Hand-over note after the visit

The customer supplies teaching equipment to schools and training workshops. They want a desktop FDM 3D printer to sell under their own name, about 400 a year, called off in small batches.

**Use.** It prints PLA from 1.75 mm filament, on parts up to 180 x 180 mm and 160 mm high. The reel sits on the school's own stand beside the printer and feeds through a PTFE guide tube of 4 mm outside diameter. Pupils watch from the front and both sides, and they reach in from the front. The customer wants no door or lid.

**Bench.** Each place on the bench is 450 mm deep and 420 mm wide, with 500 mm of height under a shelf. Everything that moves must stay inside that, cables included. One person carries the printer, so 15 kg at most. It also gets pushed along the bench by its top edge and must stay square.

**Work.**
- Layers down to 0.1 mm.
- The nozzle travels between features at 250 mm/s.
- A finished part can weigh 1 kg. Under that weight the front edge of the bed should sink no more than 0.2 mm.
- If the power fails, the bed must stay where it is.

**Connections.** 230 V mains through a standard IEC lead, 120 W at most. One switch must cut everything. Metal that can be touched must be earthed. Jobs come from an SD card without a computer, or over a USB-B cable.

**Care.** School technicians have hex keys and little time. They must be able to take out a blocked hot end from the front without dismantling the print head.

**Design reasoning**

## What the bench and the classroom ask

The cases that size the machine:

- **Fast travel.** I plan for 300 mm/s and 5 m/s², so full speed takes 300²/(2 x 5000) = 9 mm.
- **Full bed.** 1 kg of part on about 1.45 kg of bed is 24 N.
- **A push at the top edge.** On rubber feet a printer of about 13 kg would slide only at roughly 130 N x 0.8 = 100 N. With feet 170 mm from the middle it tips first, at 130 x 170/390 = 57 N. So the feet are glides with a PTFE face. Their backs are rubber, because glue doesn't hold on PTFE. They slide at about 0.1 to 0.2 of the weight, or 13 to 26 N, and still hold against the 7 N that the gantry's turns take. I size the frame for 100 N all the same.

Pupils look in from three sides, so structure and drives belong at the rear, under the top rim and below the floor.

## Which part should move

| Choice | Taken | Alternative, and why it loses |
|---|---|---|
| Motion | Head moves in X and Y, bed steps down | Bed shuttles under the head: a 1 kg part is shaken with 5 N on its bonded foot at every turn |
| Y drive | A belt on each side, joined by a shaft | One belt: the right bushings sit 63 mm apart and the rods 326 mm, so play grows fivefold at the far end |
| Bed guide | Two rods and one screw at the rear | Guides and screws at both sides: stiffer, but they stand in both side views and must be kept in step |
| Feed motor | On the head | On the frame with a long tube: saves 0.22 kg, but the filament has 0.25 mm of play along the whole tube |
| Frame | Folded sheet, welded | Bolted profiles: the open sides still need braces, and the electronics a separate box |

The travels come out at 210 x 200 x 180 mm.

## Two belts that have to agree

Gantry and head weigh about 1.4 kg, so 5 m/s² takes 7 N plus friction. A NEMA 17 motor of 0.26 N m on a 20-tooth GT2 pulley (40 mm a turn, radius 6.37 mm) holds 40 N. I rate it at 24 N. At 300 mm/s it turns at 450 rpm. A like motor moves the 0.5 kg head along X.

The motor drives the right belt. A 5 mm cross shaft at the rear carries the motion to the left one. Half the load, 3.5 N, winds the shaft up by 0.01 mm at the belt. The shaft is round under its set screws, so the left pulley can be slipped to square the gantry.

Guides are 8 mm rods in ball bushings. The right Y rod sits in a round socket and guides. The front end of the left one lies in a level slot with 1 mm each way, because a welded shell will not hold the rod spacing. With the head beside it, a Y rod carries up to 10 N. In the middle of a 300 mm span it dips at most 10 x 300³/(48 x 4.1e7) = 0.14 mm. The clamped rear end reduces that.

## A bed held from behind

A Tr8 x 2 screw turned by a 0.4 N m motor gives about 370 N at 30% efficiency, rated 220 N, against 24 N. One full step is 0.01 mm. The thread rises at about 5°, less than its friction angle, which is about 12° at that efficiency and still about 8° when well greased, so the bed stays up without power.

The price is sag. A part of 1 kg sits 189 mm ahead of the rods. At mid-height the rods alone tilt by ML/12EI = 926 x 318/(12 x 4.1e7) = 0.0006 rad, or 0.18 mm at the front edge, 294 mm out. It is more near the ends of travel, and the carriage adds its share. My estimate for the whole is 0.33 to 0.52 mm. Rods of 10 mm would cut the rods' share to 41%. That is too little, as the carriage's share is about 0.33 - 0.18 = 0.15 mm. The Z rods must be 12 mm, which leaves 20%, and the carriage stiffer. The head passes the present rods and bushings by only 1 mm, so the thicker rods must stand further back and their larger bushings sit lower; room and stiffness are to be worked out over the whole travel.

The bed is 4 mm glass, clipped to a U-shaped support on three sprung screws. It slides out through a front opening 350 mm wide and 273 mm high.

## From guide tube to nozzle

The head cover has a socket for the 4 mm tube and a spout down to the drive gear. A sprung lever presses the filament with 38 N. The motor pushes with 0.16/0.00555 = 29 N rated.

The hot end is all metal. A stainless neck, 3 mm outside, 2 mm inside and 4 mm long, leaks 0.016 x 3.9 x 210/4 = 3.3 W from a 260 °C block to a 50 °C sink. At the full 7 mm shank it would leak 29 W of the heater's 40 W. One set screw, reached from the front, releases the hot end downward. Heater and sensor sit in plain bores, each under a set screw of its own: a sensor on a threaded stud would take a 5 mm spanner.

Bare, the block would burn a hand that reaches in. A folded aluminium guard encloses block and nozzle to 1.5 mm above the tip. Two screws hold it to the front of the heat sink, which also cools it, and it slides off forward. Slots in its floor, 5 and 7 mm wide, let the part fan's air through.

## A shell that stays square and open

The walls, rails and deck are 1.5 mm steel with folded edges. Each side has a windowed panel with a 45° strut. The 100 N push puts 50 x √2 = 71 N into each strut. As a flat strip it would buckle at about 300 N, and a fold stiffens it further.

Where it meets the top band, the panel is still 70 mm wide. The push, 62 mm higher, bends it there with 50 x 62/(1.5 x 70²/6) = 2.5 N/mm² and moves it by less than 0.01 mm. So the gusset only ties the strut's fold to the band, and it ends 308 mm above the bench. One that reached down to 252 mm would hide the nozzle, at 296 mm, over the rear third of its travel.

## What 400 a year means for each piece

| Pieces | Material | Process and what it asks |
|---|---|---|
| Walls, rails, deck, side panels, gussets, ribbon shelf | Steel DC01, 1.5 (shelf 1) | Laser, fold (gussets stay flat), weld, powder coat; inside radius equal to thickness |
| Rear panel, bottom cover | Steel DC01, 1 | Laser, weld studs, powder coat; flat |
| Brackets, plates, gantry beam, Z carriage | Steel DC01, 1.5 to 2 | Laser, fold and tap where needed, powder coat |
| Bed support | Aluminium 5052, 3 | Laser, countersink, tap, powder coat |
| Hot end guard | Aluminium 5052, 1 | Laser, fold; stays bare |
| Rod holders, seats, corner blocks, gantry ends, X carriage, clamps, cover | ABS | Filament printing; fits reamed or milled |
| Guide rods, cross shaft | Hardened shaft steel | Cut, ends chamfered |
| Heat sink, heater block, feed lever | Aluminium 6061 | Milled |
| Throat; pivot bush, thumb nuts; spacers | Stainless 303; brass; acetal | Turned |
| Springs; glass pads; three boards | Spring steel; silicone; FR4 | Coiled; die cut; etched |

The ABS pieces have 17 different shapes. That many moulds make no sense for 400 sets. ABS creeps under a screw, so brass sleeves take the clamping load at the studs and the feed motor.

Motors, belts, pulleys, bushings, lead screw, coupling, nozzle, drive gear, fans, supply and inlet are bought.

## Power, and a ribbon that bends all day

An enclosed 24 V, 4.5 A supply gives 108 W. The heater takes 40 W and three fans 5 W, which leaves 63 W for motors and logic. The two-pole rocker in the inlet cuts everything.

Twenty ribbon cores leave the gantry in a loop of at least 18 mm radius, which rolls on a shelf behind the left panel. Fourteen go on to the head in a loop that rises to about 435 mm above the bench.

## Putting it together and getting back in

1. Weld the shell in a jig and coat it.
2. Fit upper Z rod seats, cross shaft, Y motor, idler and rod holders.
3. Build gantry and head on the bench, bring them in through the left side, and push the Y rods in from the rear.
4. Anchor and tension the belts, then square the gantry.
5. Set in the bed, push the Z rods up from below, and add their lower seats, motor and screw.
6. Fit electronics, rear panel and bottom cover, then the glass.

Six screws open the electronics from below.

## Check against the brief

| Target | Verdict |
|---|---|
| 180 x 180 x 160 mm parts | Met: 210 x 200 x 180 |
| 450 x 420 x 500 mm place | Depth and width met for the printer: 400 over the rocker, 370. Whether a straight mains plug at the rear and a USB plug at the left, with their bends, fit in the 50 left each way is to be tested; if not, it takes angled plugs. Height about 435 over the ribbon at rest; over the whole travel, and with the guide tube's bend, to be tested |
| 15 kg | 12 kg planned; my sum of the pieces is nearer 13. The 12 mm Z rods add 0.3, their bushings and the stiffer carriage more: to be weighed |
| Stays square when pushed | Fore and aft: met by calculation, for the braces and their corners. Sideways, across the open front: to be tested |
| View, reach, no door | Met. Seen square on from the side, the nozzle's tip stays 5 mm ahead of the brace even at the rear of its travel. The guard hides the rest of the nozzle |
| 0.1 mm layers | Step met, ten full steps; first layer to be tested because of the Y rods' dip. At up to 0.14 mm that is more than a layer, and the levelling screws can't take out a bow: thicker Y rods or a height correction in the firmware must be worked out first |
| 250 mm/s | Met on force: 300 planned; print quality to be tested |
| Bed sinks 0.2 mm at most under 1 kg | **Missed:** 0.33 to 0.52 estimated |
| Bed stays without power | Met |
| 230 V, 120 W, one switch | Met: about 72 W of load, or some 80 W from the mains |
| Earthed metal | Met for the case, with studs on deck, rear panel and bottom cover. **Missed** for gantry, guide rods, cross shaft, bed and head: they have no earth lead, though no more than 24 V reaches them. Flexible leads and spring contacts must join them to the deck; their life is to be tested |
| SD card, USB-B, 4 mm tube | Met for card and USB, through openings of 27 x 3 and 13 x 12 mm in the left wall. The tube fits its 4.2 mm bore, 6 mm deep, but nothing grips it: if it slips out at full speed, the cover needs a push-in fitting |
| Hot end out from the front | Met: with the guard off, one set screw frees it. Heater and sensor then come out of the block with a hex key |
| 400 a year | No piece needs a mould, but 22 printed pieces a set make 8800 a year. Their printing hours, and the machines for them, are still to be worked out |

Other trade-offs:
- The axes have no encoders, so a lost step spoils the print.
- The nozzle's tip stays bare, and at the back of the guard gaps of some 12 mm remain for the wires. Another, 9 x 10 mm, is open from above at its front right corner, beside the sink fan. Whether a pupil's finger reaches the block through them, how hot the guard gets and how well the part is still cooled must be tested before release. The child's test finger of IEC 61032, 8.6 mm thick, enters both, so the guard needs a lip round the wires and a cover on that corner.
- In a crash the motors push harder than the throat's neck can bear. It bends at about 23 N at the tip and is a spare part. Less motor current, or a thicker neck that leaks more heat, remains to be worked out.
- The ribbon's life is untested. Both loops need an endurance run before the printer is sold.

Open points, not yet in the model that follows:
- Earth leads and bed guide hold up its release, because the brief asks for what they bring.
- So do the guard's openings and the Y rods' dip.

design.py (build123d, millimetres) builds the pieces and their assembly, and ends with product, the parts list, where each made piece names the folder of its shop programs. Its other words: bodies: what moves as one, the first standing still; joins: how the copies of a body hold; joints: a tree, each at 0 in the pose drawn; couples: gears, screws, belts and cables; springs: their two ends; cables: drawn only; order: each copy with the way it comes from, and how far; show: about six seconds of the product at work; comes_out: pulls right out; bends: pressed aside as the other moves; carries: the load of its use; yearly: how many are made in a year; spec: the ratings, loads, sizes and flows of such a product; drives: what moves each axis; tools: tool points with their payload; unit: two parts of one bought reducer or screw. Part 1 of 4:

FILE: design.py
"""Desktop FDM printer in a welded steel cube. +x is the printer's front, -y its left side."""
import math

from build123d import *


FRONT, REAR, RIGHT, LEFT, UP, DOWN = (1, 0, 0), (-1, 0, 0), (0, 1, 0), (0, -1, 0), (0, 0, 1), (0, 0, -1)
SIDES = (-1, 1)
CUT = Mode.SUBTRACT

# Sheet; every bend has one thickness as its inside radius
T, T_COVER, T_BRACKET = 1.5, 1, 2
BEND, BRACKET_BEND = 2 * T, 2 * T_BRACKET
EDGE_BREAK = {T: 0.3, T_COVER: 0.2}  # brushed off the case's free edges, on both faces

# Holes
M3_CLEAR, CLINCH_HOLE, INSERT_HOLE, PILOT, SMALL_PILOT, LEAD_IN = 3.4, 4.2, 4, 2.3, 1.7, 0.4
STUD_HOLE, STUD_FLANGE = 5.4, 0.8  # 0.45 all round the flange of an ISO 13918 M3 stud, to line the rods up
INSERT_DEPTH, SHORT_INSERT_DEPTH, KEEPER_L, KEEPER_WASHER = 6, 5, 9.5, (9, 1)
SMALL_INSERT_L, SMALL_INSERT_DEPTH = 2.5, 3  # M2, with a floor of 1 behind them
FOOT_LIMITER, WALL_LIMITER = (8, STUD_HOLE), (6, 3.3)  # outside and bore of the brass sleeves that keep clamping loads off printed pieces

# Case
FRONT_X, REAR_X, SIDE_Y = 196, -195, 185
BASE_Z, DECK_Z, BAND_Z, TOP_Z = 4, 55, 328, 390
RIM, POST_RETURN, PANEL_RETURN, LIP, LAP = 40, 10, 8.5, 18, 12
OPEN_X, OPEN_Y = FRONT_X - RIM, SIDE_Y - RIM
WALL_Y, BACK_X, CEILING_Z, BAY_Z = SIDE_Y - T, REAR_X + T, TOP_Z - T, DECK_Z - T  # inner faces
OUT_X, UNDER_Z = REAR_X - T_COVER, BASE_Z - T_COVER  # outer faces of rear panel and bottom cover
VENT_X, VENT_Z, VENT_PITCH, VENTS, VENT_SIZE = 11, 28, 10, 18, (33, 4)
USB_X, USB_Z, SD_X, SD_Z = -90, 40.5, 161, 36.8
RIM_HOLE = (-74, 174)
DIAGONAL = OPEN_X + DECK_Z  # x + z along the side panel's 45 degree edge
WINDOW = [(-160, 88), (87, 88), (-72, 247), (-160, 220)]
GUSSET_TIP_X, GUSSET_KNEE = -40, (-97, 320)  # ends above the nozzle's tip, to leave it in view
REAR_SCREWS = [(s * 157, z) for s in SIDES for z in (70, 211)]
BOTTOM_SCREWS = [(x, s * 173) for s in SIDES for x in (-140, 0, 140)]
FEET = [(x, s * 168) for s in SIDES for x in (-175, 175)]
DISPLAY_AT, DISPLAY_WINDOW, KNOB_AT = (166, -130), (26, 84), (159, -62)
GROMMET_X, GROMMET_Y, GROMMET_HOLE = -174, 162, {-1: 32, 1: 14}  # no finger passes the one beside the inlet
INLET_Y, INLET_Z, INLET_SCREWS = 125, 30, 40
SKIRT_STUDS, SKIRT_SLOT = [(s * 40, 40) for s in SIDES], (7, STUD_HOLE)  # the rear panel carries the deck's skirt on both sides of the Z motor

# NEMA 17 face
MOTOR_SIZE, MOTOR_HOLES, MOTOR_PILOT, SHAFT_D, SHAFT_L, SHAFT_FLAT = 42.3, 31, 22, 5, 20, 2
MOTOR_L, Z_MOTOR_L, MOTOR_THREAD, SOCKET_OUT, SOCKET_UP, SHAFT_SEAT = 34, 40, 4.5, 25, 4, 5.02
MOTOR_PINS = (-5, -1, 1, 5)  # JST PH, 6 pins: one coil on 1 and 3, the other on 4 and 6
MOTOR_SQUARE = [(a * MOTOR_HOLES / 2, b * MOTOR_HOLES / 2) for a in SIDES for b in SIDES]

# GT2 belts on 20-tooth pulleys: 40 mm a turn
BELT_PITCH, PULLEY_TEETH, BELT_W, BELT_IN, BELT_OUT = 2, 20, 6, 6.1, 6.75
PULLEY_L, PULLEY_MID, PULLEY_SCREW, IDLER_W, SHIM = 16, 4.5, 12, 8.6, 1
BELT_RATIO = 360 / (BELT_PITCH * PULLEY_TEETH)
TOOTH_W, TOOTH_H, BELT_SQUEEZE = 1.1, 0.8, 0.1  # grooves of the belt anchors

# Guides: 8 mm rods in LM8UU and LMK8LUU bushings
ROD_D, ROD_SEAT, BUSH_D, BUSH_SEAT, BUSH_L, ROD_PASS = 8, 8.02, 15, 14.95, 24, 10
FLANGE_T, FLANGE_PCD, ROD_PORT, ROD_PILOT, ROD_PLAY = 5, 24, 9.2, 8.4, 0.6
KEEPER_AT = (9.5, 5.5)  # from a bushing's axis to the screw whose washer laps its end by 1
FOOT_T = 4  # printed feet under the stud nuts
SWITCH_HOLES, SWITCH_T, SWITCH_TRIP, SWITCH_TABS = 9.5, 6.4, 8.8, 16  # SS-5GL: trips 8.8 +-0.8 from its holes
HOMING, SPARE = 1.5, 3  # from the build space to where X and Y trip their switches, and to the hard stops

# Y axis
Y_TRAVEL = 200
Y_ROD_Y, Y_ROD_Z, Y_ROD_X, Y_ROD_L = 163, 341, -193, 330
Y_BELT_Y, Y_BELT_Z, Y_MOTOR_X, Y_MOTOR_Y, CROSS_X = 170, 363, 163, 162, -182
PULLEY_Y = Y_BELT_Y - PULLEY_MID
CROSS_L = 2 * (PULLEY_Y + PULLEY_L)
BEARING_Y = PULLEY_Y - 1  # outer face of the cross shaft's bearings
Y_IDLER_Y = Y_BELT_Y - IDLER_W / 2 - SHIM - T_BRACKET
BRACKET_W, BRACKET_STUDS, BRACKET_STUD_Y, BRACKET_SLOT = 42, 28, 177.5, (9, 4.8)  # a socket on the nuts passes the belt
HOLDER_X, HOLDER_W, HOLDER_H, HOLDER_STUDS, Y_SWITCH_Y = 136, 10, 20, (-12, -24), 153.5
HOLDER_IN = {-1: 7, 1: 19}  # the left one clears the feed motor at the home corner, the right one carries the switch
HOLDER_SLOT = (10, 8.05)  # the left rod follows the gantry by +-1, whatever the welded shell's width
CAP_D, CAP_T, CAP_SCREWS = 28, 3, 18
HOLDER_SOCKET = Y_ROD_X + Y_ROD_L - HOLDER_X + HOLDER_W / 2
CORNER_STUD, CORNER_L, CORNER_HALF, BEARING_SEAT, BEARING_W = (157, 380), 24, 14, 15.95, 5  # the blocks are the gantry's rear stop
CORNER_SCREW_DROP, CORNER_GRUB_X = 8.5, 15  # the block's own screw lies under the rod cap

# Gantry; its pieces are measured from the X belt's middle, at the height of the X rods
X_TRAVEL = 210
GANTRY_X, GANTRY_Z, X_RODS, X_ROD_Y, X_ROD_L = -130.5, 324, 45, -150, 315
HOUSING = 10  # half the height of a bushing's housing
END_HALF, END_BOTTOM, END_NOSE = X_RODS / 2 + HOUSING, -12.5, 54.5
END_ROD_Z, END_TOP = Y_ROD_Z - GANTRY_Z, Y_BELT_Z - BELT_OUT - GANTRY_Z
END_FACE_Y, GRUB_Y = {-1: -125, 1: 147.5}, {-1: -143, 1: 156}
X_MOTOR_Y, X_IDLER_Y, PLATE_SCREWS = -150, 156, (54, 30)
X_MOTOR_Z = GANTRY_Z + END_BOTTOM - T_BRACKET
BEAM_X, BEAM_TOP, BEAM_W, BEAM_H, BEAM_L, BEAM_SCREWS = 11.5, 30, 32, 10, 305, (12, 297)
CLAMP_X, CLAMP_L, CLAMP_T, CLAMP_SEAT, CLAMP_MOUTH = -15, 28, 4, END_TOP - 2, Y_BELT_Y - Y_ROD_Y - BELT_W / 2 - 0.3
CLAMP_SCREWS, CLAMP_SCREW_Z, CLAMP_KEEPERS, CLAMP_KEEPER_Z = 9, 26.5, 14, 36.5
X_SWITCH_X, X_SWITCH_Z, IDLER_PIN_SEAT, IDLER_PIN_L, IDLER_PIN_Z, PIN_KEEPER_X = -21, 13, 4.95, 24, -14.5, 6
Y_SWITCH_X = GANTRY_X + END_NOSE + Y_TRAVEL + HOMING + SWITCH_TRIP

# Y cable loop: one layer of 20 cores hangs from the motor end and rolls on a shelf, at R18 or more over the whole travel
RIBBON_PITCH, RIBBON_CORES, LOOP_CORES, LOOP_Y = 1.27, 14, 20, -151
BAR, BAR_SCREWS, BAR_GROOVE, BAR_Z = (41, 8, 4), 33, (26, 1.1), -2
SHELF_X, SHELF_Y, SHELF_Z, SHELF_FLANGE, SHELF_BAR_X = (-175, -56), -130, 245, 12, -61

# Head; the carriage is measured like the gantry, with y from the feed motor's face
HEAD_Y, CARRIAGE_W, MOTOR_WALL = -68, 50, 3
FEED_X, FEED_Z = 57.5, 22  # the feed motor's axis
UPRIGHT_X, UPRIGHT_Z, UPRIGHT_W = (25.5, 37.5), (31.5, 62), 39
STEM_X, RELIEF_PAD, RELIEF_Z = (28.5, 31), (28, 3, 1.85), 60  # the cover presses the ribbon on this pad
CHANNEL_FLOOR, LOCK_H, LOCK_L, LOCK_SCREWS = -3.5, 8, 33, [(1, 34.5), (1, 45)]
LOCK_RAMP = [(-2, CHANNEL_FLOOR), (-3.25, CHANNEL_FLOOR + 2.5)]
BLOWER_AT, SMALL_FAN, SMALL_FAN_HOLES, FAN_T = (11.5, 15), 30, 24, 10
DUCT_LIPS = [(38, -24.5), (37.3, -20.9)]
CARRIAGE_BORES = [(-1, BUSH_L), (1, 2 * BUSH_L)]  # side and depth
HEAD_BOARD, HEAD_BOARD_AT, HEAD_BOARD_HOLES = (35, 22), (29.5, 21, 44.5), 27

# Feeder and hot end, measured from the middle of the feed motor's face
FILAMENT_D, FILAMENT_X, FILAMENT_Y, TIP_Z = 1.75, -6.4, 14, -50
WHEEL_D, WHEEL_RIM, WHEEL_GROOVE, WHEEL_Y, WHEEL_L, WHEEL_SCREW = 11.1, 12.6, 2, 4.5, 13, 3.5  # MK7 gear: WHEEL_D at the bottom of its groove
PINCH_D = 10
PINCH_X = FILAMENT_X - (FILAMENT_D + PINCH_D) / 2
PIVOT = (-MOTOR_HOLES / 2, MOTOR_HOLES / 2)
LEVER_Y, LEVER_STEP, ARM_Z = (3.5, 20), 11, (20, 27)
LEVER_OUTLINE = [(-19.5, ARM_Z[1]), (-19.5, 12), (-16, -4), (-9, -4), (-9, ARM_Z[0]), (20, ARM_Z[0]), (20, ARM_Z[1])]
PIVOT_D, PIVOT_SHANK, PIVOT_BORE, PIVOT_L, PIVOT_FLANGE, LEVER_EYE = 5, 4.95, 3.1, 11.2, (8, LEVER_Y[0]), 7.5
SPRING_X, SPRING_SEAT, SEAT_DEPTH, FUNNEL = 13, 8.5, 2, 2
BUTTON_D, BUTTON_PEG, BUTTON_SWING = 11, 4, 1.5
SPOUT_D, SPOUT_BORE, SPOUT_TIP, TUBE_SOCKET = 5, 2.4, 5.5, (4.2, 6)
SINK_X, SINK_Y, SINK_Z, SINK_STEP, SINK_NOTCH_X = (-19, 21), (MOTOR_WALL, 37), (-28, 2), (21, -8), 12
SINK_FAN, PLENUM, SLOT_W, SLOT_PITCH, SLOTS, SLOT_DEPTH, SINK_GRUB_Z, KEY_WAY = (-4, -13), (27, 3), 2, 3.2, 6, 15, -22, 15
THROAT_D, THROAT_L, THROAT_THREAD, NECK_D, NECK_L, MELT_D = 7, 26, 5.5, 3, 4, 2
LINER_D, LINER_SEAT, LINER_L = 4, 4.1, 13
NOZZLE_L, NOZZLE_HEX, NOZZLE_CONE, NOZZLE_SHOULDER, NOZZLE_BORE = 13, 7, 3, 7, 0.4
BLOCK_X, BLOCK_W, BLOCK_H, HEATER_X, HEATER_D, SENSOR_X = (-6, 16), 20, 10, 8.5, 6, -3
NOZZLE_TAPER, NOZZLE_RELIEF, MELT_L, HEATER_SEAT = (1, 6.6), 4.6, 11.4, 6.05
SENSOR_D, SENSOR_L, SENSOR_SEAT, SENSOR_DEPTH, SENSOR_SCREW_Y = 3, 10, 3.05, 6, 7
JOINT_Z = TIP_Z + NOZZLE_L  # the nozzle seals on the throat here
THROAT_SHANK, THROAT_DEPTH, FAN_THREAD = 6.96, JOINT_Z + THROAT_L - SINK_Z[0], 11
HEAD_WAY, HEAD_WAY_X = (16.5, 6.5), MOTOR_HOLES / 2 + 5  # the sink screws' heads pass the fins in slots, open to the sides
FEED_SPRING = dict(wire=1, outer=8, active_coils=10, free_length=39, fitted_length=ARM_Z[0] - SINK_STEP[1] + 2 * SEAT_DEPTH)
COVER_X, COVER_Y, COVER_Z, COVER_WALL, COVER_SCREW = (-18.5, 25), (-2, 33), (12, 39), 2, (17, 26.5)
GUARD_X, GUARD_Y, GUARD_FLOOR, GUARD_TOP = -17, (-3, 47), -48.5, (-22.5, -29)  # its right side passes under the sink fan
GUARD_SCREWS, GUARD_LIP, GUARD_SLOTS = [(7, -25.2), (30, -25.2)], (31, -40), (7, 5, 8)  # slots: middle and outer width, pitch
NOZZLE_AT = (GANTRY_X + FEED_X + FILAMENT_X, HEAD_Y + FILAMENT_Y, GANTRY_Z + FEED_Z + TIP_Z)

# Z axis and bed
Z_TRAVEL, Z_LEAD = 180, 2
Z_X, Z_ROD_Y, Z_ROD_L, SOCKET_DEPTH, SEAT_STUDS = -171, 80, 344, 12, 28
SEAT_H = 16
UPPER_SOCKET = BAY_Z - SOCKET_DEPTH + Z_ROD_L + ROD_PLAY - CEILING_Z + SEAT_H
SCREW_Z, SCREW_L, NUT_PCD, NUT_FLANGE = BAY_Z + SHAFT_L, 305, 16, 3.5
COUPLING_D, COUPLING_Z, COUPLING_HUB, COUPLING_SLIT = 19, (-14, 11), 7, 0.6
COUPLING_SCREWS = [(6.3, 2.5, z) for z in (COUPLING_Z[0] + COUPLING_HUB / 2, COUPLING_Z[1] - COUPLING_HUB / 2)]
CARRIAGE_Z, CARRIAGE_X, CARRIAGE_WEB_X, ARM_IN_Y = 214, (-191, 46), -90, 99
CHEEK_Y, CHEEK_SPLAY, FORK_ARM_W = 95, 6, 20  # the cheeks' bends start beside the bushings and splay out to the adjusters
GLASS, GLASS_X, GLASS_Z = (210, 250, 4), 18, 237
PAD, PAD_CORNER, PAD_AT, SUPPORT_T, SUPPORT_X, SUPPORT_BAR = (130, 8, 1), 2, (-22, 120), 3, (-108, 46), 30
SUPPORT_Z = GLASS_Z - GLASS[2] - PAD[2] - SUPPORT_T
ADJUSTERS = [(38, -111), (38, 111), (-99, 0)]
SPACER_D, SPACER_L, THUMB_L, THUMB_STEM, THUMB_HEAD, THUMB_THREAD = 10, 12, 23, 7, (11, 5), 12
BED_SPRING = dict(wire=1, outer=9, active_coils=4, free_length=18, fitted_length=SUPPORT_Z - CARRIAGE_Z - T_BRACKET)
GLASS_CLIPS_X = (-76, -50)
GLASS_STOPS = [(GLASS_X - (GLASS[0] + 5.5) / 2, s * 90) for s in SIDES]  # the glass butts on two screw heads, 2 below its top
X_RANGE = [-X_TRAVEL / 2 - NOZZLE_AT[1], X_TRAVEL / 2 - NOZZLE_AT[1]]
Z_RANGE = [NOZZLE_AT[2] - GLASS_Z - Z_TRAVEL, NOZZLE_AT[2] - GLASS_Z]
Z_STOP, Z_STOP_TIP, Z_SWITCH_Y, Z_MOUNT_Z, Z_MOUNT_T, Z_MOUNT_STUDS = (-183, 40), 239.5, 48, 338, 7, 14
X_SWITCH_Y = HEAD_Y + X_RANGE[0] - HOMING - SWITCH_TRIP
Z_SWITCH_Z = Z_STOP_TIP + Z_RANGE[1] + SWITCH_TRIP

# Electronics bay
BOARD_T, PIN_H = 1.6, 4  # PIN_H: from a board's back to the wires of a side-entry plug
CONTROLLER, CONTROLLER_AT, CONTROLLER_DROP = (156, 90), (-32, -137.5), 6
PANEL_BOARD, PANEL_AT, PANEL_DROP = (60, 138), (162, -113.5), 18
BOARD_SCREW_Y = LIP + 4.5 - SIDE_Y  # a driver passes the left wall's bottom lip
CONTROLLER_HOLES = [(s * 73.5, v) for s in SIDES for v in (-40.5, CONTROLLER_AT[1] - BOARD_SCREW_Y)]
PANEL_HOLES = [(s * 26, v) for s in SIDES for v in (BOARD_SCREW_Y - PANEL_AT[1], 63)]
SUPPLY, SUPPLY_AT, SUPPLY_SCREWS = (129, 97, 30), (-40, 25), [(13.5, -16.5), (13.5, 16.5)]
SUPPLY_PLATE, SUPPLY_PLATE_HOLES, SUPPLY_THREAD = (56, 128), (44, 116), 3.5  # LRS-100: screws enter 3 at most
BAY_FAN, BAY_FAN_HOLES, BAY_FAN_AT, FAN_STUDS, FAN_STUD_Y = 40, 32, (66, -122, 27), 26, 12
MAIN_EARTH, BONDING, PANEL_EARTH, COVER_EARTH = (-105, 113), (-135, 60), (55, 18), (-112, -70)
RIBBON_X, BEAM_CLIPS_Y, SHELF_CLIP_X = -120, (-52, -112), -140
RIGHT_CLIPS_X, RIGHT_CLIP_Y, CORNER_CLIP_X, CORNER_CLIPS_Z = (85, -110), 165, -176.5, (215, 120)
SUPPLY_TERMINALS = {name: (-SUPPLY[0] / 2 + 6, 34 - 9.5 * k, 16) for k, name in enumerate(("L", "N", "PE", "-V2", "-V", "+V2", "+V"))}
INLET_TABS = {"L": (-16, 6, -26), "N": (-16, -6, -26), "PE": (12, 0, -26)}
PUSH_ON_L = 12  # beyond the tab's end
DISPLAY_HEADER, SD_PEGS, SD_PEG_IN = (16, 14), [(-11.5, 1.1), (9.5, 1.6)], 22.7
KNOB_GAP, KNOB_H, KNOB_BORE, ENCODER_LUGS = 1, 16, 10, 11.2
ENCODER_TIP = PANEL_DROP + T + KNOB_GAP + KNOB_BORE
LUG_T, LUG_END = 0.8, (-15, 0, 3.2)  # the wire's end, from an earth stud's foot
CLIP_RISE = 1.65  # from the clip's foot to the ribbon's middle
# Sockets on the controller, in the board's own coordinates
SOCKETS = {"head": (-46, -37), "x motor": (-13, -38), "y motor": (4, -38), "z motor": (21, -38), "power": (58, -38), "bay fan": (63, 26),
           "x switch": (-70, -22), "y switch": (-70, -12), "z switch": (-70, -2), "panel": (36, 38)}
SOCKET_H = 7
HEAD_SOCKETS = {"motor": -11.2, "hot end": 1, "fans": 12.2}  # of 4, 5 and 3 pins, so that no plug takes another's place

WELD_STUDS = [  # place and direction
    *[((Y_MOTOR_X + k * BRACKET_STUDS / 2, s * BRACKET_STUD_Y, CEILING_Z), DOWN, T_BRACKET) for s in SIDES for k in SIDES],
    *[((HOLDER_X + x, s * WALL_Y, Y_ROD_Z), (0, -s, 0), FOOT_T) for s in SIDES for x in HOLDER_STUDS],
    *[((Z_X, s * Z_ROD_Y + k * SEAT_STUDS / 2, CEILING_Z), DOWN, FOOT_T) for s in SIDES for k in SIDES],
    *[((BACK_X, s * CORNER_STUD[0], CORNER_STUD[1]), FRONT, FOOT_T) for s in SIDES],
    *[((BACK_X, Z_SWITCH_Y + k * Z_MOUNT_STUDS / 2, Z_MOUNT_Z), FRONT, FOOT_T) for k in SIDES],
    *[((Z_X, s * Z_ROD_Y + k * SEAT_STUDS / 2, BAY_Z), DOWN, FOOT_T) for s in SIDES for k in SIDES],
    *[((BAY_FAN_AT[0] + FAN_STUD_Y, BAY_FAN_AT[1] + k * FAN_STUDS / 2, BAY_Z), DOWN, T) for k in SIDES],
    *[((REAR_X, y, z), FRONT, T) for y, z in SKIRT_STUDS],
]


# ---------------------------------------------------------------- features

def at(point, z=UP, x=None):
    """A place whose z axis, and x axis if given, point as named."""
    return Plane(origin=point, x_dir=x, z_dir=z).location


def xy(z):
    return Plane.XY.offset(z)


def xz(y):
    return Plane.XZ.offset(-y)


def yz(x):
    return Plane.YZ.offset(x)


def grid(dx, dy):
    return [(a * dx / 2, b * dy / 2) for a in SIDES for b in SIDES]


def ring(pcd):
    return grid(pcd / math.sqrt(2), pcd / math.sqrt(2))


def patch(u, v, mode=Mode.ADD):
    """A rectangle of the sketch, between two values each way."""
    with Locations((sum(u) / 2, sum(v) / 2)):
        Rectangle(abs(u[1] - u[0]), abs(v[1] - v[0]), mode=mode)


def slab(x, y, z, mode=Mode.ADD):
    """A box between two values each way."""
    with Locations((sum(x) / 2, sum(y) / 2, sum(z) / 2)):
        Box(abs(x[1] - x[0]), abs(y[1] - y[0]), abs(z[1] - z[0]), mode=mode)


def boss(d, start, way, length, mode=Mode.ADD):
    with Locations(at(start, way)):
        Cylinder(d / 2, length, align=(Align.CENTER, Align.CENTER, Align.MIN), mode=mode)


def disc(d, z0, z1, mode=Mode.ADD):
    boss(d, (0, 0, z0), UP, z1 - z0, mode)


def taper(d0, d1, start, way, length, mode=Mode.ADD):
    with Locations(at(start, way)):
        Cone(d0 / 2, d1 / 2, length, align=(Align.CENTER, Align.CENTER, Align.MIN), mode=mode)


def drill_point(d):
    return d / 2 / math.tan(math.radians(59))


def hole(d, mouth, way, depth, lead=0, point=False):
    """A hole from its mouth inward, with a lead-in chamfer and a drill's point if asked for."""
    boss(d, mouth, way, depth, CUT)
    if lead:
        taper(d + 2 * lead, d, mouth, way, lead, CUT)
    if point:
        taper(d, 0, Vector(mouth) + Vector(way) * depth, way, drill_point(d), CUT)


def roof(d, mouth, way, depth, top):
    """Gives a hole that is printed lying 45 degree shoulders and a short bridge toward top."""
    shoulder, bridge = d / 2 / math.sqrt(2), d / 2 + 0.2
    with BuildSketch(Plane(origin=mouth, x_dir=top, z_dir=way)) as section:
        Polygon((0, 0), (shoulder, -shoulder), (bridge, bridge - 2 * shoulder), (bridge, 2 * shoulder - bridge), (shoulder, shoulder), align=None)
    extrude(section.sketch, depth, mode=CUT)


def fold(start, end, a, b, t=T):
    """A right-angle bend about the line from start to end, between the outward directions a and b."""
    line = Vector(end) - Vector(start)
    with BuildSketch(Plane(origin=start, x_dir=a, z_dir=Vector(a).cross(Vector(b)))) as quarter:
        Circle(2 * t)
        Circle(t, mode=CUT)
        Rectangle(2 * t, 2 * t, align=Align.MIN, mode=Mode.INTERSECT)
    extrude(quarter.sketch, line.length, dir=line.normalized())


def break_edges(sheet, free, t=T):
    """Chamfers the free ones of a sheet's cut edges; weld seams and round holes stay square."""
    cut = [f for f in sheet.faces() if 2 * f.area < t * sum(e.length for e in f.edges())]
    on_flats = [e for f in sheet.faces().filter_by(GeomType.PLANE) if f not in cut for e in f.edges()]
    chamfer([e for f in cut for e in f.edges() if e in on_flats and not e.is_closed and free(e)], EDGE_BREAK[t])


def hexagon(af, z0, z1, mode=Mode.ADD):
    with BuildSketch(xy(z0)) as section:
        RegularPolygon(af / 2, 6, major_radius=False)
    extrude(section.sketch, z1 - z0, mode=mode)


# ---------------------------------------------------------------- case, measured from the middle of its footprint

def side_wall(s, deburred):
    """Top band, front post and base strip in one, with the rim, the post's return and a bottom lip folded in."""
    x, y, low, high = FRONT_X - BEND, s * (SIDE_Y - BEND), BASE_Z + BEND, TOP_Z - BEND
    out, edge = (0, s, 0), s * (SIDE_Y - POST_RETURN)
    with BuildPart() as wall:
        with BuildSketch(xz(s * WALL_Y)):
            patch((REAR_X, x), (low, high))
            patch((REAR_X, OPEN_X), (DECK_Z, BAND_Z), CUT)
            with Locations((VENT_X, VENT_Z)), GridLocations(VENT_PITCH, 0, VENTS, 1):
                SlotOverall(*VENT_SIZE, rotation=90, mode=CUT)
            if s < 0:
                with Locations((USB_X, USB_Z)):
                    Rectangle(13, 12, mode=CUT)  # USB type B
                with Locations((SD_X, SD_Z)):
                    Rectangle(27, 3, mode=CUT)  # SD card, 24 x 2.1
        extrude(amount=T, dir=out)
        with BuildSketch(xy(CEILING_Z)):
            Polygon((REAR_X + BEND, y), (x, y), (OPEN_X, s * OPEN_Y), (-OPEN_X, s * OPEN_Y), align=None)
            with Locations((RIM_HOLE[0], s * RIM_HOLE[1])):
                Circle(2.5, mode=CUT)
        extrude(amount=T, dir=UP)
        with BuildSketch(yz(FRONT_X - T)):
            Polygon((y, low), (y, high), (edge, TOP_Z - POST_RETURN), (edge, low), align=None)
        extrude(amount=T, dir=FRONT)
        with BuildSketch(xy(BASE_Z)):
            patch((REAR_X, x), (y, s * (SIDE_Y - LIP)))
            with Locations(BOTTOM_SCREWS):
                Circle(CLINCH_HOLE / 2, mode=CUT)
        extrude(amount=T)
        fold((REAR_X + BEND, y, high), (x, y, high), out, UP)
        fold((x, y, low), (x, y, high), out, FRONT)
        fold((REAR_X, y, low), (x, y, low), out, DOWN)
        if deburred:
            break_edges(wall, lambda e: low + T < e.center().Z < TOP_Z - POST_RETURN or abs(e.center().Y) < OPEN_Y + T)
    return wall.part


def make_left_wall(deburred=True):
    return side_wall(-1, deburred)


def make_right_wall(deburred=True):
    return side_wall(1, deburred)


def make_front_rail(deburred=True):
    x, y, z, edge = FRONT_X - BEND, SIDE_Y - BEND, TOP_Z - BEND, SIDE_Y - POST_RETURN
    with BuildPart() as rail:
        with BuildSketch(xy(CEILING_Z)):
            Polygon((x, -y), (x, y), (OPEN_X, OPEN_Y), (OPEN_X, -OPEN_Y), align=None)
        extrude(amount=T)
        with BuildSketch(yz(FRONT_X - T)):
            Polygon((-edge, BAND_Z), (edge, BAND_Z), (edge, TOP_Z - POST_RETURN), (y, z), (-y, z), (-edge, TOP_Z - POST_RETURN), align=None)
        extrude(amount=T)
        fold((x, -y, z), (x, y, z), FRONT, UP)
        if deburred:
            break_edges(rail, lambda e: abs(e.center().Y) < OPEN_Y)
    return rail.part


def make_rear_rail(deburred=True):
    x, y, z = REAR_X + BEND, SIDE_Y - BEND, TOP_Z - BEND
    with BuildPart() as rail:
        with BuildSketch(xy(CEILING_Z)):
            Polygon((x, y), (x, -y), (-OPEN_X, -OPEN_Y), (-OPEN_X, OPEN_Y), align=None)
        extrude(amount=T)
        with BuildSketch(yz(REAR_X)):  # skirt behind the rear panel
            patch((-WALL_Y, WALL_Y), (BAND_Z, z))
            rod_ports()
            with Locations([(s * Y_ROD_Y, Y_ROD_Z - CORNER_SCREW_DROP) for s in SIDES]):
                Circle(M3_CLEAR / 2, mode=CUT)
        extrude(amount=T)
        fold((x, -y, z), (x, y, z), REAR, UP)
        if deburred:
            break_edges(rail, lambda e: abs(e.center().Y) < OPEN_Y)
    return rail.part


def rod_ports():
    """Where the Y rods are pushed in, each between the two screws of its cap."""
    with Locations([(s * Y_ROD_Y, Y_ROD_Z) for s in SIDES]):
        Circle(ROD_PORT / 2, mode=CUT)
        with GridLocations(CAP_SCREWS, 0, 2, 1):
            Circle(M3_CLEAR / 2, mode=CUT)


def make_deck(deburred=True):
    x, back, z, edge, skirt = FRONT_X - BEND, REAR_X + BEND, DECK_Z - BEND, SIDE_Y - POST_RETURN, 95
    with BuildPart() as deck:
        with BuildSketch(xy(BAY_Z)):
            patch((REAR_X, x), (-WALL_Y, WALL_Y))
            patch((REAR_X, back), (-skirt, skirt), CUT)
            with Locations([(REAR_X, s * (skirt + 1)) for s in SIDES]):
                SlotOverall(10, 2, mode=CUT)  # bend reliefs
            with Locations(DISPLAY_AT):
                RectangleRounded(*DISPLAY_WINDOW, 1, mode=CUT)
            with Locations(KNOB_AT):
                Circle(3.5, mode=CUT)
            with Locations((Z_X, 0)):  # NEMA 17
                motor_holes()
                with GridLocations(0, 2 * Z_ROD_Y, 1, 2):  # these locate the Z rods about the motor
                    Circle(ROD_PILOT / 2, mode=CUT)
            for s in SIDES:
                with Locations((GROMMET_X, s * GROMMET_Y)):
                    Circle(GROMMET_HOLE[s] / 2, mode=CUT)
        extrude(amount=T)
        slab((FRONT_X - T, FRONT_X), (-edge, edge), (BASE_Z, z))
        fold((x, -edge, z), (x, edge, z), FRONT, UP)
        slab((REAR_X, BACK_X), (-skirt, skirt), (DECK_Z - 25, z))  # stiffens the deck under the Z axis
        fold((back, -skirt, z), (back, skirt, z), REAR, UP)
        with BuildSketch(yz(REAR_X)), Locations(SKIRT_STUDS):
            SlotOverall(*SKIRT_SLOT)
        extrude(amount=T, mode=CUT)
        if deburred:
            break_edges(deck, lambda e: abs(e.center().Y) < edge - T)
    return deck.part


def motor_holes():
    """NEMA 17: pilot and four screws."""
    Circle(MOTOR_PILOT / 2 + 0.2, mode=CUT)
    with Locations(MOTOR_SQUARE):
        Circle(M3_CLEAR / 2, mode=CUT)


def side_panel(s, deburred):
    """The windowed brace just behind the wall's face, with its diagonal and its rear edge folded in."""
    x, y, out = REAR_X + BEND, s * (WALL_Y - BEND), (0, s, 0)
    slant = Vector(1, 0, 1).normalized()
    line = DIAGONAL - BEND * math.sqrt(2)
    foot, head = Vector(line - DECK_Z, y, DECK_Z), Vector(line - BAND_Z + BEND, y, BAND_Z - BEND)
    with BuildPart() as panel:
        with BuildSketch(xz(s * (WALL_Y - T))):
            Polygon((x, DECK_Z), (foot.X, DECK_Z), (line - BAND_Z - LAP, BAND_Z + LAP), (x, BAND_Z + LAP), align=None)
            with BuildSketch(mode=CUT) as window:
                Polygon(*WINDOW, align=None)
                fillet(window.vertices().sort_by(Axis.Y)[2:], 15)
                fillet(window.vertices().sort_by(Axis.Y)[:2], 6)
        extrude(amount=T, dir=out)
        with BuildSketch(yz(REAR_X)):
            patch((y, s * OPEN_Y), (DECK_Z, BAND_Z))
            with Locations(REAR_SCREWS):
                Circle(CLINCH_HOLE / 2, mode=CUT)
        extrude(amount=T)
        fold((x, y, DECK_Z), (x, y, BAND_Z), out, REAR)
        with BuildSketch(xz(y)):
            Polygon(*[(p.X, p.Z) for p in (foot + slant * T, foot + slant * BEND, head + slant * BEND, head + slant * T)], align=None)
        extrude(amount=PANEL_RETURN - BEND, dir=(0, -s, 0))
        fold(foot, head, out, slant)
        if deburred:
            break_edges(panel, lambda e: DECK_Z + LAP < e.center().Z < BAND_Z - LAP)
    return panel.part


def make_left_panel(deburred=True):
    return side_panel(-1, deburred)


def make_right_panel(deburred=True):
    return side_panel(1, deburred)


def make_gusset():
    top = BAND_Z + LAP
    with BuildPart() as gusset:
        with BuildSketch(Plane.XZ) as outline:
            Polygon((DIAGONAL - top, top), (GUSSET_KNEE[0], DIAGONAL - GUSSET_KNEE[0]), GUSSET_KNEE, (GUSSET_TIP_X, top), align=None)
            fillet(outline.vertices().sort_by(Axis.Y)[1], 8)
            fillet(outline.vertices().sort_by(Axis.Y)[-2:], 2)
        extrude(amount=T / 2, both=True)
    return gusset.part


def make_rear_panel(deburred=True):
    with BuildPart() as panel:
        with BuildSketch(Plane.YZ) as outline:
            patch((-SIDE_Y + 0.5, SIDE_Y - 0.5), (BASE_Z, TOP_Z - 0.5))
            fillet(outline.vertices(), BEND)
            rod_ports()
            with Locations([(s * Y_ROD_Y, Y_ROD_Z - CORNER_SCREW_DROP / 2) for s in SIDES]):  # comes off over the corner blocks' screws
                SlotCenterToCenter(CORNER_SCREW_DROP, ROD_PORT, rotation=90, mode=CUT)
            with Locations(REAR_SCREWS):
                Circle(M3_CLEAR / 2, mode=CUT)
            with Locations((INLET_Y, INLET_Z)):  # IEC 60320 C14 module
                RectangleRounded(48, 28, 1, mode=CUT)
                with GridLocations(0, INLET_SCREWS, 1, 2):
                    Circle(CLINCH_HOLE / 2, mode=CUT)
        extrude(amount=T_COVER)
        if deburred:
            break_edges(panel, lambda e: True, T_COVER)
    return panel.part


def make_bottom_cover():
    with BuildPart() as cover:
        with BuildSketch() as outline:
            patch((REAR_X, FRONT_X - 1), (-SIDE_Y + BEND, SIDE_Y - BEND))
            fillet(outline.vertices(), BEND)
            with Locations(BOTTOM_SCREWS):
                Circle(M3_CLEAR / 2, mode=CUT)
        extrude(amount=T_COVER)
    return cover.part


def make_supply_plate():
    """Hangs the supply under the deck, terminals down, so that the bottom cover comes off alone."""
    with BuildPart() as plate:
        with BuildSketch():
            RectangleRounded(*SUPPLY_PLATE, 4)
            with Locations(*SUPPLY_SCREWS, *grid(*SUPPLY_PLATE_HOLES)):
                Circle(M3_CLEAR / 2, mode=CUT)
        extrude(amount=T_BRACKET)
    return plate.part


def make_fan_bracket():
    half, top = BAY_FAN / 2 + 2, BAY_Z - BAY_FAN_AT[2]
    with BuildPart() as bracket:
        with BuildSketch(Plane.XZ) as web:
            patch((-half, half), (-BAY_FAN / 2 - 1, top - BEND))
            fillet(web.vertices().sort_by(Axis.Y)[:2], 2)
            Circle(18, mode=CUT)
            with Locations(grid(BAY_FAN_HOLES, BAY_FAN_HOLES)):
                Circle(M3_CLEAR / 2, mode=CUT)
        extrude(amount=T, dir=RIGHT)
        with BuildSketch(xy(top - T)) as foot:
            patch((-half, half), (BEND, FAN_STUD_Y + 6))
            fillet(foot.vertices().sort_by(Axis.Y)[-2:], 2)
            with Locations((0, FAN_STUD_Y)), GridLocations(FAN_STUDS, 0, 2, 1):
                Circle(STUD_HOLE / 2, mode=CUT)
        extrude(amount=T)
        fold((-half, BEND, top - BEND), (half, BEND, top - BEND), LEFT, UP)
    return bracket.part


def make_ribbon_shelf():
    """Spot welded behind the left panel, above its window; the Y cable loop rolls on it."""
    wall, bend = T - WALL_Y, 2 * T_COVER
    y, z = wall + bend, SHELF_Z - T_COVER + bend
    with BuildPart() as shelf:
        with BuildSketch(xy(SHELF_Z - T_COVER)) as tray:
            patch(SHELF_X, (y, SHELF_Y))
            fillet(tray.vertices().group_by(Axis.Y)[-1], 2)
            with Locations((SHELF_BAR_X, LOOP_Y)), GridLocations(0, BAR_SCREWS, 1, 2):
                Circle(M3_CLEAR / 2, mode=CUT)
        extrude(amount=T_COVER)
        slab(SHELF_X, (wall, wall + T_COVER), (z, SHELF_Z + SHELF_FLANGE))
        fold((SHELF_X[0], y, z), (SHELF_X[1], y, z), LEFT, DOWN, T_COVER)
    return shelf.part


# ---------------------------------------------------------------- Y axis

def y_bracket(for_motor):
    """Hangs under the rim; its slots tension the belt."""
    half, top, stud = BRACKET_W / 2, CEILING_Z - Y_BELT_Z, BRACKET_STUD_Y - (Y_MOTOR_Y if for_motor else Y_IDLER_Y)
    with BuildPart() as bracket:
        with BuildSketch(Plane.XZ) as web:
            patch((-half, half), (-half if for_motor else -10, top - BRACKET_BEND))
            fillet(web.vertices().sort_by(Axis.Y)[:2], 4)
            if for_motor:
                motor_holes()
            else:
                Circle(2.65, mode=CUT)
        extrude(amount=T_BRACKET, dir=RIGHT)
        with BuildSketch(xy(top - T_BRACKET)) as foot:
            patch((-half, half), (BRACKET_BEND, stud + SIDE_Y - BEND - BRACKET_STUD_Y))
            fillet(foot.vertices().sort_by(Axis.Y)[-2:], 2)
            with Locations((0, stud)), GridLocations(BRACKET_STUDS, 0, 2, 1):
                SlotOverall(*BRACKET_SLOT, mode=CUT)
        extrude(amount=T_BRACKET)
        fold((-half, BRACKET_BEND, top - BRACKET_BEND), (half, BRACKET_BEND, top - BRACKET_BEND), LEFT, UP, T_BRACKET)
    return bracket.part


def make_y_motor_bracket():
    return y_bracket(True)


def make_y_idler_bracket():
    return y_bracket(False)


def guide_rod(length):
    with BuildPart() as rod:
        disc(ROD_D, 0, length)
        chamfer(rod.edges().filter_by(GeomType.CIRCLE), LEAD_IN)
    return rod.part


def make_x_rod():
    return guide_rod(X_ROD_L)


def make_y_rod():
    return guide_rod(Y_ROD_L)


def make_z_rod():
    return guide_rod(Z_ROD_L)


def make_cross_shaft():
    """Round under its pulleys' set screws, so that the left pulley can be slipped to square the gantry."""
    with BuildPart() as shaft:
        boss(SHAFT_D, (-CROSS_L / 2, 0, 0), FRONT, CROSS_L)
        chamfer(shaft.edges().filter_by(GeomType.CIRCLE), LEAD_IN)
    return shaft.part


def rod_holder(s):
    """Blind socket for a Y rod's front end: round on the right, a level slot on the left."""
    wall, inner, half, top = s * (WALL_Y - Y_ROD_Y), -s * HOLDER_IN[s], HOLDER_W / 2, HOLDER_H / 2
    with BuildPart() as holder:
        with BuildSketch(xz(wall)) as foot:
            patch((min(HOLDER_STUDS) - 7, half), (-top, top))
            fillet(foot.vertices().group_by(Axis.X)[0], 4)
            with Locations([(x, 0) for x in HOLDER_STUDS]):
                Circle(FOOT_LIMITER[0] / 2, mode=CUT)
        extrude(amount=FOOT_T, dir=(0, -s, 0))
        with BuildSketch(yz(-half)) as post:
            patch((wall, inner), (-top, top))
            chamfer(post.vertices().sort_by_distance((inner, -top))[0], HOLDER_IN[s] / 2)
        extrude(amount=HOLDER_W)
        if s < 0:
            with BuildSketch(yz(-half)):
                SlotOverall(*HOLDER_SLOT)
            extrude(amount=HOLDER_SOCKET, mode=CUT)
            chamfer(holder.faces().filter_by(Plane.YZ).sort_by_distance((-half, 0, 0))[0].inner_wires()[0].edges(), LEAD_IN)
        else:
            hole(ROD_SEAT, (-half, 0, 0), FRONT, HOLDER_SOCKET, LEAD_IN, point=True)
            for k in SIDES:
                hole(SMALL_PILOT, (Y_SWITCH_X - HOLDER_X, Y_SWITCH_Y - Y_ROD_Y + k * SWITCH_HOLES / 2, top), DOWN, 7.5)
    return holder.part


def make_left_rod_holder():
    return rod_holder(-1)


def make_right_rod_holder():
    return rod_holder(1)


def corner_block(s):
    """Locks a Y rod's rear end and holds a 625 bearing of the cross shaft; a stud above and a screw below fix it to the rear rail."""
    shaft, face = (CROSS_X - BACK_X, Y_BELT_Z - Y_ROD_Z), s * (BEARING_Y - Y_ROD_Y)
    stud = CORNER_STUD[1] - Y_ROD_Z
    with BuildPart() as block:
        slab((0, CORNER_L), (-CORNER_HALF, CORNER_HALF), (BAND_Z - Y_ROD_Z, 11))
        with BuildSketch(xz(-s * CORNER_HALF)) as cheek:
            patch((0, CORNER_L), (0, shaft[1] + 11.5))
            fillet(cheek.vertices().group_by(Axis.Y)[-1].sort_by(Axis.X)[-1], 10)
            patch((0, FOOT_T), (0, stud + 6.5))
        extrude(amount=CORNER_HALF + abs(face), dir=(0, s, 0))
        hole(BEARING_SEAT, (shaft[0], face, shaft[1]), (0, -s, 0), BEARING_W, LEAD_IN, point=True)
        hole(12, (shaft[0], face, shaft[1]), (0, -s, 0), 20)
        hole(ROD_SEAT, (0, 0, 0), FRONT, CORNER_L, LEAD_IN)
        roof(ROD_SEAT, (0, 0, 0), FRONT, CORNER_L, (0, s, 0))
        hole(FOOT_LIMITER[0], (0, s * (CORNER_STUD[0] - Y_ROD_Y), stud), FRONT, FOOT_T)
        for y, z in ((-CAP_SCREWS / 2, 0), (CAP_SCREWS / 2, 0), (0, -CORNER_SCREW_DROP)):
            hole(INSERT_HOLE, (0, y, z), FRONT, INSERT_DEPTH)
        hole(INSERT_HOLE, (CORNER_GRUB_X, -s * CORNER_HALF, 0), (0, s, 0), CORNER_HALF)
    return block.part


def make_left_corner_block():
    return corner_block(-1)


def make_right_corner_block():
    return corner_block(1)


def make_rod_cap():
    """Covers the rod's port and the corner block's screw; it carries no load."""
    with BuildPart() as cap:
        disc(CAP_D, 0, CAP_T)
        disc(ROD_D, CAP_T, CAP_T + Y_ROD_X - OUT_X - ROD_PLAY)
        chamfer(cap.edges().sort_by(Axis.Z)[0], LEAD_IN)
        chamfer(cap.edges().sort_by(Axis.Z)[-1], LEAD_IN)
        for k in SIDES:
            hole(M3_CLEAR, (k * CAP_SCREWS / 2, 0, 0), UP, CAP_T, lead=1.66)  # ISO 10642 M3
        hole(7, (0, -CORNER_SCREW_DROP, CAP_T), DOWN, 1)
    return cap.part


# ---------------------------------------------------------------- gantry

def end_sockets(s):
    """Mouth's y and depth of a gantry end's two X rod sockets."""
    return END_FACE_Y[s] - s * Y_ROD_Y, abs((X_ROD_Y if s < 0 else X_ROD_Y + X_ROD_L) - END_FACE_Y[s]) + ROD_PLAY / 2


def gantry_end(s, nose):
    """What both ends share, about the Y rod's plane: bushing housing, X rod sockets, seats for beam and belt clamp."""
    face, depth = end_sockets(s)
    with BuildPart() as end:
        slab((-END_HALF, END_HALF), (face, s * HOUSING), (END_BOTTOM, HOUSING))
        fillet(end.edges().filter_by(Axis.Y).group_by(Axis.Z)[0], 2)
        slab((-END_HALF, nose), (-HOUSING, HOUSING), (END_ROD_Z - HOUSING, END_TOP))
        slab((-END_HALF, CLAMP_X + CLAMP_L / 2 + 0.2), (-HOUSING, HOUSING), (CLAMP_SEAT, END_TOP), CUT)
        slab((BEAM_X - 12.5, BEAM_X + 12.5), (0, -s * 18.5), (HOUSING, BEAM_TOP - T))
        hole(ROD_PASS, (-END_HALF, 0, END_ROD_Z), FRONT, END_HALF + nose)
        roof(ROD_PASS, (-END_HALF, 0, END_ROD_Z), FRONT, END_HALF + nose, (0, -s, 0))
        for x, way in ((-END_HALF, FRONT), (nose, REAR)):
            hole(BUSH_SEAT, (x, 0, END_ROD_Z), way, BUSH_L, LEAD_IN, point=True)
            roof(BUSH_SEAT, (x, 0, END_ROD_Z), way, BUSH_L, (0, -s, 0))
            hole(PILOT, (x, s * KEEPER_AT[1], END_ROD_Z + KEEPER_AT[0]), way, KEEPER_L)
        for k in SIDES:
            hole(ROD_SEAT, (k * X_RODS / 2, face, 0), (0, s, 0), depth, LEAD_IN, point=True)
            hole(INSERT_HOLE, (k * END_HALF, GRUB_Y[s] - s * Y_ROD_Y, 0), (-k, 0, 0), HOUSING)
            hole(INSERT_HOLE, (CLAMP_X + k * CLAMP_SCREWS / 2, s * HOUSING, CLAMP_SCREW_Z), (0, -s, 0), SHORT_INSERT_DEPTH)
            hole(INSERT_HOLE, (BEAM_X + k * BEAM_SCREWS[0] / 2, s * (BEAM_SCREWS[1] / 2 - Y_ROD_Y), BEAM_TOP - T), DOWN, INSERT_DEPTH)
    return end.part


def make_motor_end():
    face, motor, switch = end_sockets(-1)[0], X_MOTOR_Y + Y_ROD_Y, X_SWITCH_Y + Y_ROD_Y
    with BuildPart() as end:
        add(gantry_end(-1, END_HALF))
        slab((X_SWITCH_X - 10, X_SWITCH_X + 10), (HOUSING, face), (HOUSING, X_SWITCH_Z))
        slab((-11.5, 11.5), (-HOUSING, face), (END_BOTTOM, 6.5), CUT)  # pulley and belt
        slab((-19.5, 19.5), (-HOUSING, face), (END_BOTTOM, END_BOTTOM + 2.5), CUT)  # heads of the motor's screws
        for x, y in grid(*PLATE_SCREWS):
            hole(INSERT_HOLE, (x, motor + y, END_BOTTOM), UP, INSERT_DEPTH)
        for k in SIDES:
            hole(SMALL_PILOT, (X_SWITCH_X + k * SWITCH_HOLES / 2, switch, X_SWITCH_Z), DOWN, 7)
            hole(INSERT_HOLE, (-END_HALF, LOOP_Y + Y_ROD_Y + k * BAR_SCREWS / 2, BAR_Z), FRONT, SHORT_INSERT_DEPTH)
    return end.part


def make_idler_end():
    face, pin, gap = end_sockets(1)[0], X_IDLER_Y - Y_ROD_Y, IDLER_W / 2 + 0.3
    with BuildPart() as end:
        add(gantry_end(1, END_NOSE))
        slab((-10.5, 10.5), (face, HOUSING), (IDLER_PIN_Z, END_BOTTOM))
        slab((-10.5, 10.5), (face, HOUSING), (-gap - 1, gap + 1), CUT)
        for k in SIDES:  # bear on the idler's inner rings only
            taper(10, 8, (0, pin, k * (gap + 1)), (0, 0, -k), 1)
        hole(IDLER_PIN_SEAT, (0, pin, IDLER_PIN_Z), UP, IDLER_PIN_L, LEAD_IN, point=True)
        hole(PILOT, (PIN_KEEPER_X, pin, IDLER_PIN_Z), UP, KEEPER_L)
    return end.part


def make_x_motor_plate():
    with BuildPart() as plate:
        with BuildSketch():
            RectangleRounded(2 * END_HALF, 44, 3)
            motor_holes()
            with Locations(grid(*PLATE_SCREWS)):
                SlotOverall(7, M3_CLEAR, rotation=90, mode=CUT)  # tension the belt
        extrude(amount=T_BRACKET)
    return plate.part


def make_gantry_beam():
    """Ties the ends together, covers the X belt and carries the ribbon."""
    x, y = BEAM_W / 2 - BEND, BEAM_L / 2
    with BuildPart() as beam:
        with BuildSketch(xy(-T)):
            Rectangle(2 * x, BEAM_L)
            with Locations(grid(*BEAM_SCREWS)):
                Circle(M3_CLEAR / 2, mode=CUT)
        extrude(amount=T)
        for k in SIDES:
            fold((k * x, -y, -BEND), (k * x, y, -BEND), (k, 0, 0), UP)
            slab((k * (x + T), k * (x + BEND)), (-y, y), (-BEAM_H, -BEND))
    return beam.part


def make_y_belt_clamp():
    """Both belt ends are pressed into its toothed slot from inside the case, and a washer then shuts each in."""
    ends, outside = (-CLAMP_L / 2, CLAMP_L / 2), HOUSING + CLAMP_T
    slot, lands = (CLAMP_MOUTH, CLAMP_MOUTH + BELT_W + 0.6), END_TOP + BELT_OUT - BELT_IN - BELT_SQUEEZE
    with BuildPart() as clamp:
        with BuildSketch(xz(outside)) as back:
            patch(ends, (CLAMP_SCREW_Z - 4, CLAMP_KEEPER_Z + 4))
            fillet(back.vertices(), 2)
            with Locations((0, CLAMP_SCREW_Z)), GridLocations(CLAMP_SCREWS, 0, 2, 1):
                Circle(1.6, mode=CUT)
            with Locations((0, CLAMP_KEEPER_Z)), GridLocations(CLAMP_KEEPERS, 0, 2, 1):
                Circle(PILOT / 2, mode=CUT)
        extrude(amount=outside - CLAMP_MOUTH)
        slab(ends, (CLAMP_MOUTH, HOUSING), (0, CLAMP_SEAT), CUT)
        slab(ends, slot, (END_TOP, lands), CUT)
        with GridLocations(BELT_PITCH, 0, 13, 1):
            slab((-TOOTH_W / 2, TOOTH_W / 2), slot, (lands, lands + BELT_SQUEEZE + TOOTH_H), CUT)
    return clamp.part


def make_ribbon_clamp():
    """Grips one end of the Y cable loop; the ribbon leaves over round edges."""
    width, depth = BAR_GROOVE
    with BuildPart() as bar:
        with BuildSketch():
            RectangleRounded(*BAR[:2], 2)
            with GridLocations(BAR_SCREWS, 0, 2, 1):
                Circle(M3_CLEAR / 2, mode=CUT)
        extrude(amount=BAR[2])
        slab((-width / 2, width / 2), (-BAR[1], BAR[1]), (0, depth), CUT)
        fillet(bar.edges().filter_by(Axis.X).group_by(Axis.Z)[1], 1.5)
    return bar.part

# ---------------------------------------------------------------- head

def make_x_carriage():
    """Bushing block, feed motor wall, upright for the head board and the part fan's duct in one."""
    board_x, board_y, board_z = HEAD_BOARD_AT
    mouth = BLOWER_AT[0] + SMALL_FAN / 2 + 0.2
    with BuildPart() as carriage:
        with BuildSketch(Plane.XZ):
            RectangleRounded(2 * END_HALF, 2 * HOUSING, 2)
            patch((-9.5, BELT_OUT), (CHANNEL_FLOOR, HOUSING), CUT)
            Polygon(*LOCK_RAMP, *[(-4.5, z) for _, z in LOCK_RAMP[::-1]], align=None)  # wedges the lock against the belt
        extrude(amount=CARRIAGE_W, dir=RIGHT)
        slab((-20, -9.5), (0, 5), (HOUSING, X_SWITCH_Z + 6))  # trips the X switch
        with BuildSketch(Plane.XZ):
            patch((STEM_X[0], FEED_X + 22.5), (0, FEED_Z + COVER_Z[1] - COVER_WALL))
            patch(UPRIGHT_X, UPRIGHT_Z)
            with Locations((FEED_X, FEED_Z)):
                motor_holes()
                with Locations(MOTOR_SQUARE):
                    Circle(WALL_LIMITER[0] / 2, mode=CUT)
                with Locations(PIVOT):
                    Circle(PIVOT_FLANGE[0] / 2 + 0.3, mode=CUT)
                with Locations(COVER_SCREW):
                    Circle(INSERT_HOLE / 2, mode=CUT)
        extrude(amount=MOTOR_WALL, dir=RIGHT)
        with BuildSketch(Plane.XZ):
            patch(STEM_X, (HOUSING - 1, UPRIGHT_Z[0]))
            patch((UPRIGHT_X[0], STEM_X[1]), UPRIGHT_Z)
            patch((UPRIGHT_X[0] + 2, UPRIGHT_X[1]), (UPRIGHT_Z[0] + 1.6, UPRIGHT_Z[1] - 4), CUT)
            patch((UPRIGHT_X[0], board_x), (board_z - 3, board_z + 3))
        extrude(amount=UPRIGHT_W, dir=RIGHT)
        with BuildSketch(Plane.XZ):  # duct, aimed under the nozzle
            Polygon((mouth, -21), (36.5, -25.7), (38, -25.7), *DUCT_LIPS, (38, -19.3), (35.5, -17.5), (31, -8), (mouth, -8), align=None)
        extrude(amount=SMALL_FAN, dir=RIGHT)
        with BuildSketch(xz(1.6)):
            Polygon((mouth, -19.5), *DUCT_LIPS, (34.3, -19.5), (30.3, -11), (mouth, -11), align=None)
        extrude(amount=SMALL_FAN - 3.2, dir=RIGHT, mode=CUT)
        for k, depth in CARRIAGE_BORES:
            hole(ROD_PASS, (k * X_RODS / 2, 0, 0), RIGHT, CARRIAGE_W)
            hole(BUSH_SEAT, (k * X_RODS / 2, CARRIAGE_W, 0), LEFT, depth, LEAD_IN, point=True)
            hole(PILOT, (k * (X_RODS / 2 - KEEPER_AT[0]), CARRIAGE_W, -KEEPER_AT[1]), LEFT, KEEPER_L)
            hole(SMALL_PILOT, (BLOWER_AT[0] - SMALL_FAN_HOLES / 2, BLOWER_AT[1] + k * SMALL_FAN_HOLES / 2, -HOUSING), UP, HOUSING)
            hole(3, (board_x, board_y + k * HEAD_BOARD_HOLES / 2, board_z), REAR, SMALL_INSERT_DEPTH)  # M2 inserts
        for x, y in LOCK_SCREWS:
            hole(3.2, (x, y, -HOUSING), UP, HOUSING)
    return carriage.part


def make_x_belt_lock():
    """Takes the teeth of both belt ends under its lip; its screws draw it down the ramp and squeeze them against the channel's wall."""
    face, lip, top, rear = BELT_IN + BELT_SQUEEZE, BELT_W / 2 + 0.3, CHANNEL_FLOOR + LOCK_H, LOCK_RAMP[1][0]
    with BuildPart() as lock:
        with BuildSketch(xz(CARRIAGE_W)):
            Polygon(*LOCK_RAMP[::-1], (face, CHANNEL_FLOOR), (face, lip), (BELT_OUT - 0.1, lip), (BELT_OUT - 0.1, top), (rear, top), align=None)
        extrude(amount=LOCK_L)
        with Locations((0, CARRIAGE_W - LOCK_L / 2)), GridLocations(0, BELT_PITCH, 1, 16):
            slab((BELT_IN - TOOTH_H, face), (-TOOTH_W / 2, TOOTH_W / 2), (CHANNEL_FLOOR, lip), CUT)
        for x, y in LOCK_SCREWS:
            hole(PILOT, (x, y, CHANNEL_FLOOR), UP, LOCK_H)
    return lock.part


def make_head_cover():
    """Its spout leads the filament through the lever, right down to the nip."""
    w, inlet = COVER_WALL, Vector(FILAMENT_X, FILAMENT_Y, COVER_Z[1])
    with BuildPart() as cover:
        slab(COVER_X, COVER_Y, COVER_Z)
        fillet(cover.edges().filter_by(Axis.Z).group_by(Axis.X)[-1], 2)
        chamfer(cover.edges().group_by(Axis.Z)[-1], 0.6)
        slab((COVER_X[0], COVER_X[1] - w), (COVER_Y[0] + w, COVER_Y[1] - w), (COVER_Z[0], COVER_Z[1] - w), CUT)
        slab((COVER_X[0], 22), (COVER_Y[0], 0), (COVER_Z[0], 21.6), CUT)  # over the motor
        hole(M3_CLEAR, (COVER_SCREW[0], COVER_Y[0], COVER_SCREW[1]), RIGHT, w)
        with Locations((FILAMENT_X, FILAMENT_Y)):  # spout
            disc(8, ARM_Z[1] + 3, COVER_Z[1])
            disc(SPOUT_D, SPOUT_TIP + 2, COVER_Z[1])
            taper(SPOUT_D - 1, SPOUT_D, (0, 0, SPOUT_TIP), UP, 2)
            disc(SPOUT_BORE, SPOUT_TIP, COVER_Z[1], CUT)
        hole(TUBE_SOCKET[0], inlet, DOWN, TUBE_SOCKET[1], LEAD_IN)  # for a 2 x 4 PTFE guide tube from the spool's stand
        taper(TUBE_SOCKET[0], SPOUT_BORE, inlet - Vector(UP) * TUBE_SOCKET[1], DOWN, 2, CUT)
        with BuildSketch(xy(COVER_Z[1])), Locations((SPRING_X, FILAMENT_Y)):  # for the release button
            SlotCenterToCenter(2 * BUTTON_SWING, BUTTON_D + 0.6)
        extrude(amount=-w, mode=CUT)
        slab((STEM_X[1] + RELIEF_PAD[2] + RIBBON_PITCH - FEED_X, COVER_X[0] + 1), (MOTOR_WALL + 0.5, COVER_Y[1]), (COVER_Z[1] - w, COVER_Z[1]))  # grips the ribbon
    return cover.part


def make_motor_guard():
    """A pale saddle on the feed motor; it keeps the ribbon off the warm case."""
    half = MOTOR_SIZE / 2
    with BuildPart() as guard:
        with BuildSketch(xz(COVER_Y[0] - 0.5)) as section:
            patch((-half - 1.7, half + 1.7), (12, half + 1.4))
            fillet(section.vertices().group_by(Axis.Y)[-1], 1.5)
            patch((-half - 0.1, half + 0.1), (0, half), CUT)
        extrude(amount=30)
    return guard.part
